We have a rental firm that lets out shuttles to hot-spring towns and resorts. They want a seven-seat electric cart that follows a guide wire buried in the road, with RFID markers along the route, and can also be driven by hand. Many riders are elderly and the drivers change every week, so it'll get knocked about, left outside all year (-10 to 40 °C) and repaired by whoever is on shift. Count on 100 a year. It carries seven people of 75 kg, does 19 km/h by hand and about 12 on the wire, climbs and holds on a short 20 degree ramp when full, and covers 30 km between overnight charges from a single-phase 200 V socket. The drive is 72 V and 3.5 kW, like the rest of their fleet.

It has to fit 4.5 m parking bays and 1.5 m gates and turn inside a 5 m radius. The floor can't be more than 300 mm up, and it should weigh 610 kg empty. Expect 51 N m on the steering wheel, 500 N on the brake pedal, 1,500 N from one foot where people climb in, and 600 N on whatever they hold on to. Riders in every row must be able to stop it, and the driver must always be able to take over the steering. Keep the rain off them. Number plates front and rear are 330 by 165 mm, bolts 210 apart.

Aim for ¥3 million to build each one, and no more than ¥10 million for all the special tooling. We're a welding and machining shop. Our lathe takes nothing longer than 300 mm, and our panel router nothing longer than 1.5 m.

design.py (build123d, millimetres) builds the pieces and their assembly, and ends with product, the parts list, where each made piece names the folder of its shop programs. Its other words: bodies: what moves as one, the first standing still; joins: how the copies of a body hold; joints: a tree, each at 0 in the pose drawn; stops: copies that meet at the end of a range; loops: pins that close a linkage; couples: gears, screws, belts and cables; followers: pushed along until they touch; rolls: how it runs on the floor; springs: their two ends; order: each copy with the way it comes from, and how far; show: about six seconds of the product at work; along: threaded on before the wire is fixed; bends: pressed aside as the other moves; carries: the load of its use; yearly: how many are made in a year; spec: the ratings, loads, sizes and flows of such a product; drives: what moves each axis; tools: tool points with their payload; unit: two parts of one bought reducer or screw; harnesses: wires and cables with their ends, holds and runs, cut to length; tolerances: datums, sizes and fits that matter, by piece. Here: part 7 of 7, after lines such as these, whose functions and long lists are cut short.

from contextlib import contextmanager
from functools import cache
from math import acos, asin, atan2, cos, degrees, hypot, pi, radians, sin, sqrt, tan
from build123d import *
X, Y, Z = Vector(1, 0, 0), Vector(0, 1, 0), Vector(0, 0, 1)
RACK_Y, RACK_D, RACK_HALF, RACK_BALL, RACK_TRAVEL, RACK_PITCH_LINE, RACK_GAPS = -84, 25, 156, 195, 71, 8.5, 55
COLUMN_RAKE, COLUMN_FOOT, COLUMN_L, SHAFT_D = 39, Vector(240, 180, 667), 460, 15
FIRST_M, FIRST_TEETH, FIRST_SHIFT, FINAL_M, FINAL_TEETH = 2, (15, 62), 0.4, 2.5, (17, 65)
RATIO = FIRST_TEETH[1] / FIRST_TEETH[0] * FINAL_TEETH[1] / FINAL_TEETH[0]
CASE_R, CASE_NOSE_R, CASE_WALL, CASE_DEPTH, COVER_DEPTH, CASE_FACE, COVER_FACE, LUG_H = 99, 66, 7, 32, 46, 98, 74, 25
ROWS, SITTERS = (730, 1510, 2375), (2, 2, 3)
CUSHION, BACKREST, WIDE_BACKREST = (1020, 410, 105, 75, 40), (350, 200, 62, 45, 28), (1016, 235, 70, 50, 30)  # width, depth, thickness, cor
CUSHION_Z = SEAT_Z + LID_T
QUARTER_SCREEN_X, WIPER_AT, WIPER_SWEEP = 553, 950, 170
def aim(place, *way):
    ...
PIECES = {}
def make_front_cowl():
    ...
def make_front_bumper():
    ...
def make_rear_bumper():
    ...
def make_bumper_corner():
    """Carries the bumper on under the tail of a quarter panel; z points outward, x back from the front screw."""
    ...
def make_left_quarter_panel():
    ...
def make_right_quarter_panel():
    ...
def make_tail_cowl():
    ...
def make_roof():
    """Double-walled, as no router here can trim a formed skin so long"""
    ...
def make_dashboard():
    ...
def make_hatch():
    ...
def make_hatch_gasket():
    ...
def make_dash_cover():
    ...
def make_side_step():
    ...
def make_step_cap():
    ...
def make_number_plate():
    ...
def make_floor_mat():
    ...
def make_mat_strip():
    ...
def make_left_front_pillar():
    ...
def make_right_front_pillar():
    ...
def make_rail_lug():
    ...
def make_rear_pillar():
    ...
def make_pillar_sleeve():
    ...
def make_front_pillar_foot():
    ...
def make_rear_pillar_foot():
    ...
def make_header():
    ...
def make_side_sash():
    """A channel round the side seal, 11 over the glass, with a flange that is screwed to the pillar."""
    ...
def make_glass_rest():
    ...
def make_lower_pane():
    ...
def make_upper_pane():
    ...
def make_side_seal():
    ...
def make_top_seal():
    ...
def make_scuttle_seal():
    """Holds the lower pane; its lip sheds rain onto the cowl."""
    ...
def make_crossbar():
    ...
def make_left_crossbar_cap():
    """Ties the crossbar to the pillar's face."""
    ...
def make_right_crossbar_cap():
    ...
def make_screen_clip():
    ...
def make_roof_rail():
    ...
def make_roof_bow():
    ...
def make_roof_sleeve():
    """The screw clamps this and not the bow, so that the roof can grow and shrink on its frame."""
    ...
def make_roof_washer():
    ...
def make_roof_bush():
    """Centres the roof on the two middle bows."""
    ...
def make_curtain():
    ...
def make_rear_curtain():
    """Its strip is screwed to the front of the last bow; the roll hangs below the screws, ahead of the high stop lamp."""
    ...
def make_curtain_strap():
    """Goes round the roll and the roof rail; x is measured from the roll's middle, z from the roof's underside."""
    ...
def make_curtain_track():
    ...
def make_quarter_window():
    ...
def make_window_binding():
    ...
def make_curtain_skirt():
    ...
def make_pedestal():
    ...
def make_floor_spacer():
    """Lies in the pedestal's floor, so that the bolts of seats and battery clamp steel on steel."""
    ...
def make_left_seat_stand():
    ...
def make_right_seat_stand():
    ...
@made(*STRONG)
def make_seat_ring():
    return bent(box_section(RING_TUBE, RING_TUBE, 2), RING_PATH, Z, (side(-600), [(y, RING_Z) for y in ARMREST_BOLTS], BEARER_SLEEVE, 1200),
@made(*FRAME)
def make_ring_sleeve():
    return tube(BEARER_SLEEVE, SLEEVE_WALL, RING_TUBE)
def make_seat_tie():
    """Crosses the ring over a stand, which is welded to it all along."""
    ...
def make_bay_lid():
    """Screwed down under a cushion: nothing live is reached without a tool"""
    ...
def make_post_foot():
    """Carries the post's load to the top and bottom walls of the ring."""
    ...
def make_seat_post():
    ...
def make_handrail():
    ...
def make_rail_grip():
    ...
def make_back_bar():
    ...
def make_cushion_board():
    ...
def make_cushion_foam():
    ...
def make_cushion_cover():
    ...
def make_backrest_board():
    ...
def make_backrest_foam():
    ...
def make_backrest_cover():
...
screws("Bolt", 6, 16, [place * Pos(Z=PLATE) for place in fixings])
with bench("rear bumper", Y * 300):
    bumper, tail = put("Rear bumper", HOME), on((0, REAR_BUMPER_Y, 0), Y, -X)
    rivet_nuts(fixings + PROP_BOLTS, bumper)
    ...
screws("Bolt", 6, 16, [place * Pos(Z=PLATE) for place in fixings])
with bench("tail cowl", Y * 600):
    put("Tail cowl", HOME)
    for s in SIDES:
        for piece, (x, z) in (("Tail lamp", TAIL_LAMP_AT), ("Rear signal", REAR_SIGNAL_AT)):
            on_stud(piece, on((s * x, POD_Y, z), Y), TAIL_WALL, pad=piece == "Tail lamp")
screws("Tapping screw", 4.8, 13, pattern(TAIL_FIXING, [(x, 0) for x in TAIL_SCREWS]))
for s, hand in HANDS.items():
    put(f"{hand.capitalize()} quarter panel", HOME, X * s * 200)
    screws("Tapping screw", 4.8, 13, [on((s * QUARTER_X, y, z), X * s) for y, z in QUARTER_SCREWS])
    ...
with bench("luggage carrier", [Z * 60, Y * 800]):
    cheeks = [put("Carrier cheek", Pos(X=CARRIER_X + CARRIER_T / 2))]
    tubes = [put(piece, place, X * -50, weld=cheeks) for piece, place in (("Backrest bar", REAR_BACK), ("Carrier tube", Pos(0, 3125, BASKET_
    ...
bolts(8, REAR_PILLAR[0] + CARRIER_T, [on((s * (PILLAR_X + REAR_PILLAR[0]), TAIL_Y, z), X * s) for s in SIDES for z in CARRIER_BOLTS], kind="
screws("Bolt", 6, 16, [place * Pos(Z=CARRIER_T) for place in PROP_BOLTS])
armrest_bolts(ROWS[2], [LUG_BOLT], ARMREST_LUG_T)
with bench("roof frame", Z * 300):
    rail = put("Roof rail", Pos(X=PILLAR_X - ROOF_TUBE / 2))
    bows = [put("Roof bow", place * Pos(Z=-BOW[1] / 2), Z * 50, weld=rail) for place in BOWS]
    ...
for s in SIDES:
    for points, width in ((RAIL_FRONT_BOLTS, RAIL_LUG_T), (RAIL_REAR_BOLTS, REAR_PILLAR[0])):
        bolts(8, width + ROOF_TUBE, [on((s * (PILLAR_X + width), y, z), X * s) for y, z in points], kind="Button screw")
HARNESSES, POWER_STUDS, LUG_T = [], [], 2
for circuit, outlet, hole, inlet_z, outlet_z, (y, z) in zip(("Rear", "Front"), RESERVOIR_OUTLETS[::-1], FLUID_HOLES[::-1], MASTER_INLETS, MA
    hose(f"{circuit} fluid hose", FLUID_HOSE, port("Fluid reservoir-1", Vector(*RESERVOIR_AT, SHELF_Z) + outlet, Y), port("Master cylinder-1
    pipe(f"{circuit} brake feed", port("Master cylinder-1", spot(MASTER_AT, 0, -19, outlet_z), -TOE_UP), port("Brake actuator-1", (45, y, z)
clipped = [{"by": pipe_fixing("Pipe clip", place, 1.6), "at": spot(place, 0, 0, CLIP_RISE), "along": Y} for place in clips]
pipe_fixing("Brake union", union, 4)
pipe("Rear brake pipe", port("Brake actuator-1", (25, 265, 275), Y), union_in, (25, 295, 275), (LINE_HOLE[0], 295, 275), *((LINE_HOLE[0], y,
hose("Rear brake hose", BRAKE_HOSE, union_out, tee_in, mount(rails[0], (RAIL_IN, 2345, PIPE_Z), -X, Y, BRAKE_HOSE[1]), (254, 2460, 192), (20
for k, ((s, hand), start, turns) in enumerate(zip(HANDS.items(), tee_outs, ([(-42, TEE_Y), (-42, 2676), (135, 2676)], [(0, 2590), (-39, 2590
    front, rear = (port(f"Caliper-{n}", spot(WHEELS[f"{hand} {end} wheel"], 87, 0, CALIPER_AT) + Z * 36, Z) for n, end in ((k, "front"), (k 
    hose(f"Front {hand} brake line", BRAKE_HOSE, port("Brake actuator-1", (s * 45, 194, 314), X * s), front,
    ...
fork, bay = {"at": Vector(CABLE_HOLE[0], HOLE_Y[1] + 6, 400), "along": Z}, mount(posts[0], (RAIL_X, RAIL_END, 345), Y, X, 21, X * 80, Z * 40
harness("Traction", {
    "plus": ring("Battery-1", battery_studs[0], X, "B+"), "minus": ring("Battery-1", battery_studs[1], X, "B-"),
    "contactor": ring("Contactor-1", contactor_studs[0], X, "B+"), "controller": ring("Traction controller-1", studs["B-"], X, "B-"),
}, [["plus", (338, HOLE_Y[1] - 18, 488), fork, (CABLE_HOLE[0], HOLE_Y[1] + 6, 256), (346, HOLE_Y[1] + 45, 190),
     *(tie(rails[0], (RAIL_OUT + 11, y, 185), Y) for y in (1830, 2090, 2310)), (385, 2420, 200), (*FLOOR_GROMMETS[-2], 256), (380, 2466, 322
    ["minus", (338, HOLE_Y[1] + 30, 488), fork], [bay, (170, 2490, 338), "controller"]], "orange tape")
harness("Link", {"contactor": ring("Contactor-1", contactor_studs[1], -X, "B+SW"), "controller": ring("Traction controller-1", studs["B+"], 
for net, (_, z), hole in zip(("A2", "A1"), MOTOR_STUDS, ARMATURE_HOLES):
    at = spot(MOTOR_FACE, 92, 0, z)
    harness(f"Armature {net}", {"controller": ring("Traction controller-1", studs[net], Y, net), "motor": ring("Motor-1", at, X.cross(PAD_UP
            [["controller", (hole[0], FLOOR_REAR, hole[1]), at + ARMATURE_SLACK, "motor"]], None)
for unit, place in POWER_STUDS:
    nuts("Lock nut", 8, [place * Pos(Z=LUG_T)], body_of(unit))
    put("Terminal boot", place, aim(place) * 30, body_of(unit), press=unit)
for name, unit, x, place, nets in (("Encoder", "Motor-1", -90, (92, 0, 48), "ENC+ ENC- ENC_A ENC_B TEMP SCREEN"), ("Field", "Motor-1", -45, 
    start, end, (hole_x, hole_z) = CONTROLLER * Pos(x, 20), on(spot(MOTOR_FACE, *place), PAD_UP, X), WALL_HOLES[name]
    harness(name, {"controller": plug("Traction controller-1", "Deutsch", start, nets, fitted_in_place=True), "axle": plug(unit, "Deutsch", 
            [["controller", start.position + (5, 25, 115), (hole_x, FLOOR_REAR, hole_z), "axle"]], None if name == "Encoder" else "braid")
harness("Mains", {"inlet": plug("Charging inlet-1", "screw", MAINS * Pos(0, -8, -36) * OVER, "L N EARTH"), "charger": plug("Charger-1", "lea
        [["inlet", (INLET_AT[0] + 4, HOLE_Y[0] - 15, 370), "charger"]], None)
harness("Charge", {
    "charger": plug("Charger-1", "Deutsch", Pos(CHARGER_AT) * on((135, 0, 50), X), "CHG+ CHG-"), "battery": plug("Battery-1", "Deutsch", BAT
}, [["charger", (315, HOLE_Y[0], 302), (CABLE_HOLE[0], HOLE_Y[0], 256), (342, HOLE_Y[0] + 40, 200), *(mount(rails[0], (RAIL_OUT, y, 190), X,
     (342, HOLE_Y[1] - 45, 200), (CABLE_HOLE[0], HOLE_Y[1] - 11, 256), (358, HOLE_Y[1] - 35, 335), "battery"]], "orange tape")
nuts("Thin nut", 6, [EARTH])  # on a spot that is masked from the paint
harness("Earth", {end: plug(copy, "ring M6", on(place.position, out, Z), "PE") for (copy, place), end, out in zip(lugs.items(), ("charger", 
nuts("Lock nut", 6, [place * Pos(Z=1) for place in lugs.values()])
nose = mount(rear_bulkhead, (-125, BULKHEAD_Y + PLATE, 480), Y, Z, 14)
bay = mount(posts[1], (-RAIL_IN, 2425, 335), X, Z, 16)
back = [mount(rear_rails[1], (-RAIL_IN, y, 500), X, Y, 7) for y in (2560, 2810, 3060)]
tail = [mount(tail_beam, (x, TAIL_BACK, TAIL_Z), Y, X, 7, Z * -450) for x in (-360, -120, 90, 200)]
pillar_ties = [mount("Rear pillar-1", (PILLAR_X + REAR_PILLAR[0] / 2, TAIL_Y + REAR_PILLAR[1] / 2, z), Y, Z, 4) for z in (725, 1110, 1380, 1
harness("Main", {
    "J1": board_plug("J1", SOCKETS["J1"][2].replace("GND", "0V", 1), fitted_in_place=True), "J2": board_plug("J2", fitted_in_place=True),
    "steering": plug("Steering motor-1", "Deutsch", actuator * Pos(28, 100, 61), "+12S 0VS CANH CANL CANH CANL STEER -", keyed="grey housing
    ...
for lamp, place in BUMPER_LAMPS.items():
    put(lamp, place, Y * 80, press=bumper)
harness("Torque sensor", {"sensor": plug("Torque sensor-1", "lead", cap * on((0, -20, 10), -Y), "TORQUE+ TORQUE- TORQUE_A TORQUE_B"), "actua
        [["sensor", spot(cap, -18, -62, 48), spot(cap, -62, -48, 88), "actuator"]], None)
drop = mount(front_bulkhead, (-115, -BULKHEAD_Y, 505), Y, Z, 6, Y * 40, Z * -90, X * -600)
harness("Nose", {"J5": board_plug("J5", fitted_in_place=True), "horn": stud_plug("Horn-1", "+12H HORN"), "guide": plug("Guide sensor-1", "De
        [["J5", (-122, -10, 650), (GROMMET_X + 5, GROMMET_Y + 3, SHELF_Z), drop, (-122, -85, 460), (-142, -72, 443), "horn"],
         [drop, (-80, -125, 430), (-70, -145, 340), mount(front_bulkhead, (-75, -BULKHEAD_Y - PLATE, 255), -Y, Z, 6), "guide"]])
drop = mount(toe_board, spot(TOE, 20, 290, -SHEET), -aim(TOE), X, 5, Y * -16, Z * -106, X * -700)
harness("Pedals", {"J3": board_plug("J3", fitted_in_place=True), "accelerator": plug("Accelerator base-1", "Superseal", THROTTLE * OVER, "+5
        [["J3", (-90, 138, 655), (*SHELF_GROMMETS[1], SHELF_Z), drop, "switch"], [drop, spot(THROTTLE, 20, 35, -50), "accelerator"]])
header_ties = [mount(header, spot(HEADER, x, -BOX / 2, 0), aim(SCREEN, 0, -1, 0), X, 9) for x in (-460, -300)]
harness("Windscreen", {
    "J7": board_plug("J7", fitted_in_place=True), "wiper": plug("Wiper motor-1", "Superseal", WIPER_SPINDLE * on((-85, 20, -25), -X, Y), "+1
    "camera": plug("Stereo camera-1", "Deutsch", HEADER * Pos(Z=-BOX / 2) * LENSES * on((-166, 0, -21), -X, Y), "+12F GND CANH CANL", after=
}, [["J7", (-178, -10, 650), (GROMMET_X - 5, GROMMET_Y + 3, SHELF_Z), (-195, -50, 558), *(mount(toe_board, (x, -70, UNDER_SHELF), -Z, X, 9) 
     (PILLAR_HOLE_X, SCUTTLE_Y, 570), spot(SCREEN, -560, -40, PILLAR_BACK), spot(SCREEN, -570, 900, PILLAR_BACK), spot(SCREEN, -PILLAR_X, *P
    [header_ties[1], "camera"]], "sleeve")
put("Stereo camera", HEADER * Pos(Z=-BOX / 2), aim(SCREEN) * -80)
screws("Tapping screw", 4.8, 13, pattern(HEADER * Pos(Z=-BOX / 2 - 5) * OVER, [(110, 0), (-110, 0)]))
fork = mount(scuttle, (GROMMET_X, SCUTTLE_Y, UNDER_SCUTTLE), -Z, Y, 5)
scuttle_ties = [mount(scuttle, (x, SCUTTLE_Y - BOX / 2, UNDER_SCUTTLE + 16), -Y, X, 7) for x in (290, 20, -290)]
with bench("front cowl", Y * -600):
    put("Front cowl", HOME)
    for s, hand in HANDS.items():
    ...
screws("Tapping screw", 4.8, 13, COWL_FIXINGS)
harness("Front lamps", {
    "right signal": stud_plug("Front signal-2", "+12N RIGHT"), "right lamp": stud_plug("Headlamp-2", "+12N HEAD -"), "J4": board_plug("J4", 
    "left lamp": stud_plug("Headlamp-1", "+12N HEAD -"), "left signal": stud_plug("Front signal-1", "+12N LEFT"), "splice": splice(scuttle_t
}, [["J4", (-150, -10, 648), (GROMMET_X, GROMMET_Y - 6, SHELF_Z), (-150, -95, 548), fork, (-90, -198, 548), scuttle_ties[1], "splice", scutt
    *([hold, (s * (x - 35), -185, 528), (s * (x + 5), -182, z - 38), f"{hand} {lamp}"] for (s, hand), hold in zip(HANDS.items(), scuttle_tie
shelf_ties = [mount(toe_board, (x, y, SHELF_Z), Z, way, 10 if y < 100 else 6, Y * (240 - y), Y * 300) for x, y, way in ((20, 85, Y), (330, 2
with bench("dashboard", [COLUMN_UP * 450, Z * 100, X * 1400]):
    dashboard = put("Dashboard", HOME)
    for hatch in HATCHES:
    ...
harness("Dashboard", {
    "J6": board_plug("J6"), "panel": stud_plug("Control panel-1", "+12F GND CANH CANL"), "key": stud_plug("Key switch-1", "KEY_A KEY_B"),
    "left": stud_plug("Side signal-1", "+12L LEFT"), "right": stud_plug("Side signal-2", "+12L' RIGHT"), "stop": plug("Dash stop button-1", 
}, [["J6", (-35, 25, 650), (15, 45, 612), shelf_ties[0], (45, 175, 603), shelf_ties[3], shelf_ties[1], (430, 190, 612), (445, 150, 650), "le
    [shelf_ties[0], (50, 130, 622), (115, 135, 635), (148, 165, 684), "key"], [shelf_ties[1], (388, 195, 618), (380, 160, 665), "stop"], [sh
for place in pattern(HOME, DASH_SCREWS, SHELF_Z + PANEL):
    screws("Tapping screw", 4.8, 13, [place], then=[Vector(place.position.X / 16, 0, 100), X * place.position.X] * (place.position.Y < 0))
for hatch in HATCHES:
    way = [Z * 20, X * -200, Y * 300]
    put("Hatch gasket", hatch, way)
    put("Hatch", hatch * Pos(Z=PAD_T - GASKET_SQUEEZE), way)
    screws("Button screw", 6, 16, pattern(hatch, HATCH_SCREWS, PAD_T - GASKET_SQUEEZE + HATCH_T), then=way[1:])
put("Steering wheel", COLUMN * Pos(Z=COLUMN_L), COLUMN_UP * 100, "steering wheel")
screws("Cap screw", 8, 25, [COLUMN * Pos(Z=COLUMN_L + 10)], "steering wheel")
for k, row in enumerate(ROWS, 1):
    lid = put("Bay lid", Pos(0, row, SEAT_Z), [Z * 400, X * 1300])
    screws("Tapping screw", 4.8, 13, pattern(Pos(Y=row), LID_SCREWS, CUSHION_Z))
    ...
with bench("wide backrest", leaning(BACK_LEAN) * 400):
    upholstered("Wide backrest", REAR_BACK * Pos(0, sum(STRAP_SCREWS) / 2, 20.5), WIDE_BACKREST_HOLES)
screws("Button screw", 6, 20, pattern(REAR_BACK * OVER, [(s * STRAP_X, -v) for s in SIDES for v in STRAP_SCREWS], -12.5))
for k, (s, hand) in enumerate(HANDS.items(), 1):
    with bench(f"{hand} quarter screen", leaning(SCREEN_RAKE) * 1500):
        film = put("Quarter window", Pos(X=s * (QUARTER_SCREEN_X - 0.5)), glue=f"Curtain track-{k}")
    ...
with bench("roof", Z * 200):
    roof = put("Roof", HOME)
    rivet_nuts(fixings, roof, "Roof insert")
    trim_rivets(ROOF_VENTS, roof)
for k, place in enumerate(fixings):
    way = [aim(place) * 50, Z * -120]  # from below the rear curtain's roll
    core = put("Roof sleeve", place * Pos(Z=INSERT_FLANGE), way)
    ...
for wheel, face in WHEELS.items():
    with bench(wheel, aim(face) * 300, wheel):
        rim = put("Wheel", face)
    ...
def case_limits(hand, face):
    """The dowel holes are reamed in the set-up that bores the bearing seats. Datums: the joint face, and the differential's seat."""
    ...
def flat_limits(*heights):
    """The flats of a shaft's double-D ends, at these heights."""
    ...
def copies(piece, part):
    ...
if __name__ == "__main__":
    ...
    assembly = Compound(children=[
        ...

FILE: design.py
        *copies("Outer ring 6007", make_outer_ring(6007)),  # Outer ring 6007
        *copies("Gear cover", make_gear_cover()),  # Gear cover
        *copies("Cap screw M6x40", make_cap_screw(6, 40)),  # Cap screw M6x40
        *copies("Breather", make_breather()),  # Breather
        *copies("Oil plug", make_oil_plug()),  # Oil plug
        *copies("Input seal", make_input_seal()),  # Input seal
        *copies("Axle seal", make_axle_seal()),  # Axle seal
        *copies("Long axle tube", make_long_axle_tube()),  # Long axle tube
        *copies("Tube flange", make_tube_flange()),  # Tube flange
        *copies("Axle cheek", make_axle_cheek()),  # Axle cheek
        *copies("Bearing housing", make_bearing_housing()),  # Bearing housing
        *copies("Rear caliper bracket", make_rear_caliper_bracket()),  # Rear caliper bracket
        *copies("Lateral arm", make_lateral_arm()),  # Lateral arm
        *copies("Bolt M10x25", make_bolt(10, 25)),  # Bolt M10x25
        *copies("Long half shaft", make_long_half_shaft()),  # Long half shaft
        *copies("Inner stub", make_inner_stub()),  # Inner stub
        *copies("Outer stub", make_outer_stub()),  # Outer stub
        *copies("Inner ring 6205", make_inner_ring(6205)),  # Inner ring 6205
        *copies("Outer ring 6205", make_outer_ring(6205)),  # Outer ring 6205
        *copies("Circlip", make_circlip()),  # Circlip
        *copies("Rear hub", make_rear_hub()),  # Rear hub
        *copies("Hub washer", make_hub_washer()),  # Hub washer
        *copies("Short axle tube", make_short_axle_tube()),  # Short axle tube
        *copies("Short half shaft", make_short_half_shaft()),  # Short half shaft
        *copies("Motor bell", make_motor_bell()),  # Motor bell
        *copies("Cap screw M8x20", make_cap_screw(8, 20)),  # Cap screw M8x20
        *copies("Motor", make_motor()),  # Motor
        *copies("Motor armature", make_motor_armature()),  # Motor armature
        *copies("Cap screw M8x30", make_cap_screw(8, 30)),  # Cap screw M8x30
        *copies("Parking brake", make_parking_brake()),  # Parking brake
        *copies("Parking brake rotor", make_parking_brake_rotor()),  # Parking brake rotor
        *copies("Cap screw M8x70", make_cap_screw(8, 70)),  # Cap screw M8x70
        *copies("Pivot tongue", make_pivot_tongue()),  # Pivot tongue
        *copies("Trailing link", make_trailing_link()),  # Trailing link
        *copies("Link sleeve", make_link_sleeve()),  # Link sleeve
        *copies("Link gusset", make_link_gusset()),  # Link gusset
        *copies("Ball bush shell", make_ball_bush_shell()),  # Ball bush shell
        *copies("Ball bush ball", make_ball_bush_ball()),  # Ball bush ball
        *copies("Brake tee", make_brake_tee()),  # Brake tee
        *copies("Pan screw M5x10", make_pan_screw(5, 10)),  # Pan screw M5x10
        *copies("Rear spring", make_rear_spring()),  # Rear spring
        *copies("Rear damper body", make_rear_damper_body()),  # Rear damper body
        *copies("Rear damper rod", make_rear_damper_rod()),  # Rear damper rod
        *copies("Rear damper ball", make_rear_damper_ball()),  # Rear damper ball
        *copies("Lateral rod", make_lateral_rod()),  # Lateral rod
        *copies("Rod end", make_rod_end()),  # Rod end
        *copies("Rod end ball", make_rod_end_ball()),  # Rod end ball
        *copies("Floor mat", make_floor_mat()),  # Floor mat
        *copies("Sill plug", make_sill_plug()),  # Sill plug
        *copies("Mat strip", make_mat_strip()),  # Mat strip
        *copies("Grommet", make_grommet()),  # Grommet
        *copies("Wall grommet", make_wall_grommet()),  # Wall grommet
        *copies("Pillar grommet", make_pillar_grommet()),  # Pillar grommet
        *copies("Member grommet", make_member_grommet()),  # Member grommet
        *copies("Pedestal", make_pedestal()),  # Pedestal
        *copies("Floor spacer", make_floor_spacer()),  # Floor spacer
        *copies("Charger", make_charger()),  # Charger
        *copies("Bolt M6x20", make_bolt(6, 20)),  # Bolt M6x20
        *copies("Seat tie", make_seat_tie()),  # Seat tie
        *copies("Left seat stand", make_left_seat_stand()),  # Left seat stand
        *copies("Right seat stand", make_right_seat_stand()),  # Right seat stand
        *copies("Post foot", make_post_foot()),  # Post foot
        *copies("Seat post", make_seat_post()),  # Seat post
        *copies("Back bar", make_back_bar()),  # Back bar
        *copies("Handrail", make_handrail()),  # Handrail
        *copies("Bolt M8x60", make_bolt(8, 60)),  # Bolt M8x60
        *copies("Rail grip", make_rail_grip()),  # Rail grip
        *copies("Stop box", make_stop_box()),  # Stop box
        *copies("Stop button", make_stop_button()),  # Stop button
        *copies("Cap screw M6x50", make_cap_screw(6, 50)),  # Cap screw M6x50
        *copies("Battery", make_battery()),  # Battery
        *copies("Charging inlet", make_charging_inlet()),  # Charging inlet
        *copies("Inlet nut", make_inlet_nut()),  # Inlet nut
        *copies("Blanking grommet", make_blanking_grommet()),  # Blanking grommet
        *copies("Traction controller", make_traction_controller()),  # Traction controller
        *copies("Contactor", make_contactor()),  # Contactor
        *copies("Converter", make_converter()),  # Converter
        *copies("Rivet nut", make_rivet_nut()),  # Rivet nut
        *copies("Brake actuator", make_brake_actuator()),  # Brake actuator
        *copies("Bolt M6x16", make_bolt(6, 16)),  # Bolt M6x16
        *copies("Guide sensor", make_guide_sensor()),  # Guide sensor
        *copies("Cap screw M6x45", make_cap_screw(6, 45)),  # Cap screw M6x45
        *copies("Horn", make_horn()),  # Horn
        *copies("Marker reader", make_marker_reader()),  # Marker reader
        *copies("Standoff M3x10", make_standoff(3, 10)),  # Standoff M3x10
        *copies("Control board", make_control_board()),  # Control board
        *copies("Pan screw M3x6", make_pan_screw(3, 6)),  # Pan screw M3x6
        *copies("Header", make_header()),  # Header
        *copies("Left front pillar", make_left_front_pillar()),  # Left front pillar
        *copies("Right front pillar", make_right_front_pillar()),  # Right front pillar
        *copies("Front pillar foot", make_front_pillar_foot()),  # Front pillar foot
        *copies("Rail lug", make_rail_lug()),  # Rail lug
        *copies("Glass rest", make_glass_rest()),  # Glass rest
        *copies("Crossbar", make_crossbar()),  # Crossbar
        *copies("Lower pane", make_lower_pane()),  # Lower pane
        *copies("Upper pane", make_upper_pane()),  # Upper pane
        *copies("Scuttle seal", make_scuttle_seal()),  # Scuttle seal
        *copies("Screen clip", make_screen_clip()),  # Screen clip
        *copies("Top seal", make_top_seal()),  # Top seal
        *copies("Side seal", make_side_seal()),  # Side seal
        *copies("Side sash", make_side_sash()),  # Side sash
        *copies("Left crossbar cap", make_left_crossbar_cap()),  # Left crossbar cap
        *copies("Tapping screw 4.8x22", make_tapping_screw(4.8, 22)),  # Tapping screw 4.8x22
        *copies("Right crossbar cap", make_right_crossbar_cap()),  # Right crossbar cap
        *copies("Wiper motor", make_wiper_motor()),  # Wiper motor
        *copies("Wiper spindle", make_wiper_spindle()),  # Wiper spindle
        *copies("Button screw M6x12", make_button_screw(6, 12)),  # Button screw M6x12
        *copies("Wiper arm", make_wiper_arm()),  # Wiper arm
        *copies("Curtain track", make_curtain_track()),  # Curtain track
        *copies("Bolt M10x60", make_bolt(10, 60)),  # Bolt M10x60
        *copies("Rear pillar", make_rear_pillar()),  # Rear pillar
        *copies("Pillar sleeve", make_pillar_sleeve()),  # Pillar sleeve
        *copies("Rear pillar foot", make_rear_pillar_foot()),  # Rear pillar foot
        *copies("Armrest", make_armrest()),  # Armrest
        *copies("Armrest bush", make_armrest_bush()),  # Armrest bush
        *copies("Button screw M8x65", make_button_screw(8, 65)),  # Button screw M8x65
        *copies("Rear armrest", make_rear_armrest()),  # Rear armrest
        *copies("Bumper bracket", make_bumper_bracket()),  # Bumper bracket
        *copies("Front bumper", make_front_bumper()),  # Front bumper
        *copies("Number plate", make_number_plate()),  # Number plate
        *copies("Bolt M6x12", make_bolt(6, 12)),  # Bolt M6x12
        *copies("Rear bumper", make_rear_bumper()),  # Rear bumper
        *copies("Buffer", make_buffer()),  # Buffer
        *copies("Reflector", make_reflector()),  # Reflector
        *copies("Panel stay", make_panel_stay()),  # Panel stay
        *copies("Bumper corner", make_bumper_corner()),  # Bumper corner
        *copies("Button screw M6x20", make_button_screw(6, 20)),  # Button screw M6x20
        *copies("Trim rivet", make_trim_rivet()),  # Trim rivet
        *copies("Tail cowl", make_tail_cowl()),  # Tail cowl
        *copies("Tail lamp pad", make_tail_lamp_pad()),  # Tail lamp pad
        *copies("Tail lamp", make_tail_lamp()),  # Tail lamp
        *copies("Rear signal", make_rear_signal()),  # Rear signal
        *copies("Left quarter panel", make_left_quarter_panel()),  # Left quarter panel
        *copies("Side step", make_side_step()),  # Side step
        *copies("Step cap", make_step_cap()),  # Step cap
        *copies("Cap screw M8x50", make_cap_screw(8, 50)),  # Cap screw M8x50
        *copies("Right quarter panel", make_right_quarter_panel()),  # Right quarter panel
        *copies("Carrier cheek", make_carrier_cheek()),  # Carrier cheek
        *copies("Backrest bar", make_backrest_bar()),  # Backrest bar
        *copies("Carrier tube", make_carrier_tube()),  # Carrier tube
        *copies("Backrest strap", make_backrest_strap()),  # Backrest strap
        *copies("Armrest lug", make_armrest_lug()),  # Armrest lug
        *copies("Basket rib", make_basket_rib()),  # Basket rib
        *copies("Basket ring", make_basket_ring()),  # Basket ring
        *copies("Basket runner", make_basket_runner()),  # Basket runner
        *copies("Left basket stay", make_left_basket_stay()),  # Left basket stay
        *copies("Right basket stay", make_right_basket_stay()),  # Right basket stay
        *copies("Carrier bar", make_carrier_bar()),  # Carrier bar
        *copies("Carrier post", make_carrier_post()),  # Carrier post
        *copies("Carrier sill", make_carrier_sill()),  # Carrier sill
        *copies("Post gusset", make_post_gusset()),  # Post gusset
        *copies("Carrier leg", make_carrier_leg()),  # Carrier leg
        *copies("Carrier foot", make_carrier_foot()),  # Carrier foot
        *copies("Leg plate", make_leg_plate()),  # Leg plate
        *copies("Bolt M6x35", make_bolt(6, 35)),  # Bolt M6x35
        *copies("Carrier plug", make_carrier_plug()),  # Carrier plug
        *copies("Button screw M8x45", make_button_screw(8, 45)),  # Button screw M8x45
        *copies("Button screw M8x50", make_button_screw(8, 50)),  # Button screw M8x50
        *copies("Roof rail", make_roof_rail()),  # Roof rail
        *copies("Roof bow", make_roof_bow()),  # Roof bow
        *copies("Bow plug", make_bow_plug()),  # Bow plug
        *copies("Inside mirror", make_inside_mirror()),  # Inside mirror
        *copies("High stop lamp", make_high_stop_lamp()),  # High stop lamp
        *copies("Rear curtain", make_rear_curtain()),  # Rear curtain
        *copies("Button screw M8x40", make_button_screw(8, 40)),  # Button screw M8x40
        *copies("Pipe clip", make_pipe_clip()),  # Pipe clip
        *copies("Pan screw M5x8", make_pan_screw(5, 8)),  # Pan screw M5x8
        *copies("Brake union", make_brake_union()),  # Brake union
        *copies("Tie mount", make_tie_mount()),  # Tie mount
        *copies("Terminal boot", make_terminal_boot()),  # Terminal boot
        *copies("Thin nut M6", make_thin_nut(6)),  # Thin nut M6
        *copies("Plate lamp", make_plate_lamp()),  # Plate lamp
        *copies("Reversing lamp", make_reversing_lamp()),  # Reversing lamp
        *copies("Stereo camera", make_stereo_camera()),  # Stereo camera
        *copies("Front cowl", make_front_cowl()),  # Front cowl
        *copies("Left lamp bezel", make_left_lamp_bezel()),  # Left lamp bezel
        *copies("Headlamp", make_headlamp()),  # Headlamp
        *copies("Headlamp lens", make_headlamp_lens()),  # Headlamp lens
        *copies("Front signal", make_front_signal()),  # Front signal
        *copies("Right lamp bezel", make_right_lamp_bezel()),  # Right lamp bezel
        *copies("Dashboard", make_dashboard()),  # Dashboard
        *copies("Dash cover", make_dash_cover()),  # Dash cover
        *copies("Dash stop button", make_dash_stop_button()),  # Dash stop button
        *copies("Button nut", make_button_nut()),  # Button nut
        *copies("Control panel", make_control_panel()),  # Control panel
        *copies("Key switch", make_key_switch()),  # Key switch
        *copies("Side signal pad", make_side_signal_pad()),  # Side signal pad
        *copies("Side signal", make_side_signal()),  # Side signal
        *copies("Left mirror", make_left_mirror()),  # Left mirror
        *copies("Right mirror", make_right_mirror()),  # Right mirror
        *copies("Hatch gasket", make_hatch_gasket()),  # Hatch gasket
        *copies("Hatch", make_hatch()),  # Hatch
        *copies("Button screw M6x16", make_button_screw(6, 16)),  # Button screw M6x16
        *copies("Steering wheel", make_steering_wheel()),  # Steering wheel
        *copies("Bay lid", make_bay_lid()),  # Bay lid
        *copies("Cushion board", make_cushion_board()),  # Cushion board
        *copies("Cushion foam", make_cushion_foam()),  # Cushion foam
        *copies("Cushion cover", make_cushion_cover()),  # Cushion cover
        *copies("Seat peg", make_seat_peg()),  # Seat peg
        *copies("Backrest board", make_backrest_board()),  # Backrest board
        *copies("Wood insert", make_wood_insert()),  # Wood insert
        *copies("Backrest foam", make_backrest_foam()),  # Backrest foam
        *copies("Backrest cover", make_backrest_cover()),  # Backrest cover
        *copies("Wide backrest board", make_wide_backrest_board()),  # Wide backrest board
        *copies("Wide backrest foam", make_wide_backrest_foam()),  # Wide backrest foam
        *copies("Wide backrest cover", make_wide_backrest_cover()),  # Wide backrest cover
        *copies("Quarter window", make_quarter_window()),  # Quarter window
        *copies("Window binding", make_window_binding()),  # Window binding
        *copies("Curtain skirt", make_curtain_skirt()),  # Curtain skirt
        *copies("Curtain", make_curtain()),  # Curtain
        *copies("Curtain strap", make_curtain_strap()),  # Curtain strap
        *copies("Roof", make_roof()),  # Roof
        *copies("Roof insert", make_roof_insert()),  # Roof insert
        *copies("Roof sleeve", make_roof_sleeve()),  # Roof sleeve
        *copies("Roof washer", make_roof_washer()),  # Roof washer
        *copies("Button screw M6x40", make_button_screw(6, 40)),  # Button screw M6x40
        *copies("Roof bush", make_roof_bush()),  # Roof bush
        *copies("Wheel", make_wheel()),  # Wheel
        *copies("Tyre", make_tyre()),  # Tyre
        *copies("Centre cap", make_centre_cap()),  # Centre cap
        *copies("Wheel nut", make_wheel_nut()),  # Wheel nut
    ])

product = {
    "name": "Seven-seat guided electric cart",
    "yearly": 100,

    "pieces": PIECES,
    "bodies": BODIES,
    "joins": JOINS,
    "joints": JOINTS,
    "loops": LOOPS,
    "stops": STOPS,
    "springs": SPRINGS,
    "couples": [
        {"follows": "rack", "drive": "steering", "ratio": RACK_TRAVEL / STEERING_LOCK, "between": ["Rack-1", "Steering pinion-2"]},
        {"follows": "pinion", "drive": "rack", "ratio": STEERING_LOCK / RACK_TRAVEL, "between": ["Steering pinion-1", "Rack-1"]},
        {"follows": "middle shaft", "drive": "drive", "ratio": -FINAL_TEETH[1] / FINAL_TEETH[0], "between": ["Middle shaft-1", "Final gear-1"]},
        {"follows": "input shaft", "drive": "middle shaft", "ratio": -FIRST_TEETH[1] / FIRST_TEETH[0], "between": ["Input shaft-1", "Middle gear-1"]},
        {"follows": "motor", "drive": "input shaft", "ratio": 1, "between": ["Motor armature-1", "Input shaft-1"]},
        # As on a straight road; in a bend the differential lets one wheel gain what the other loses
        *({"follows": f"{hand} rear wheel", "drive": "drive", "ratio": 1, "between": [f"{hand.capitalize()} side gear-1", "Differential-1"], "unit": True} for hand in HANDS.values()),
    ],
    "followers": [{"joint": "brake piston", "between": ["Master piston-1", "Brake pedal-1"], "toward": -1}],
    "bends": [[f"Rack bellows-{k}", f"{piece}-{k}"] for k in (1, 2) for piece in ("Tie rod socket", "Tie rod")],
    "rolls": {"along": [0, -1, 0], "wheels": [[wheel, f"Tyre-{k}"] for k, wheel in enumerate(WHEELS, 1)], "driven_by": "left rear wheel"},
    "drives": [
        {"joint": "drive", "by": ["Motor-1", "Motor armature-1"], "rated": round(10.3 * RATIO * 0.95), "peak": round(70 * RATIO * 0.95), "speed": 204 * 6, "brake": True},
        {"joint": "steering", "by": ["Steering motor-1", "Steering motor output-1"], "rated": 18, "peak": 27, "speed": 360},
        {"joint": "wiper", "by": ["Wiper motor-1", "Wiper spindle-1"], "rated": 3, "peak": 12, "speed": 150},
    ],
    "tolerances": {
        "Gear case": case_limits(1, CASE_FACE), "Gear cover": case_limits(-1, COVER_FACE),
        "Steering shaft": flat_limits(5, SHAFT_L - 2 * YOKE_FLOOR - 5), "Column shaft": flat_limits(5, COLUMN_L - YOKE_FLOOR - 5), "Steering pinion": flat_limits(PINION_L - YOKE_FLOOR - 5),
    },
    "order": ORDER,
    "harnesses": HARNESSES,
    "carries": [{"on": [f"Cushion cover-{k}"], "newtons": 736 * people} for k, people in enumerate(SITTERS, 1)],
    "tools": [{"on": f"Cushion cover-{k}", "at": [0, row + CUSHION[1] / 2, CUSHION_Z + CUSHION[2]], "payload_kg": 75 * people} for k, (row, people) in enumerate(zip(ROWS, SITTERS), 1)],
    "spec": {"size": [3955, 1354, 1837], "grams": 610000, "volts": 72, "watts": 3500, "loads": [
        {"joint": "steering wheel", "newton_metres": 51}, {"on": "Pedal rubber-1", "newtons": 500, "way": -aim(TOE)},
        {"on": "Side step-1", "newtons": 1500, "way": -Z}, {"on": "Handrail-1", "newtons": 600, "way": Y},
    ]},
    "show": [
        {"move": {"drive": 360, "accelerator": 12}, "seconds": 1.5},
        {"move": {"drive": 540, "steering": 450, "wiper": WIPER_SWEEP}, "seconds": 1.5},
        {"move": {"drive": 720, "steering": -450, "wiper": 0}, "seconds": 2},
        {"move": {"drive": 800, "steering": 0, "accelerator": 0, "brake pedal": 12}, "seconds": 1.5},
    ],
}
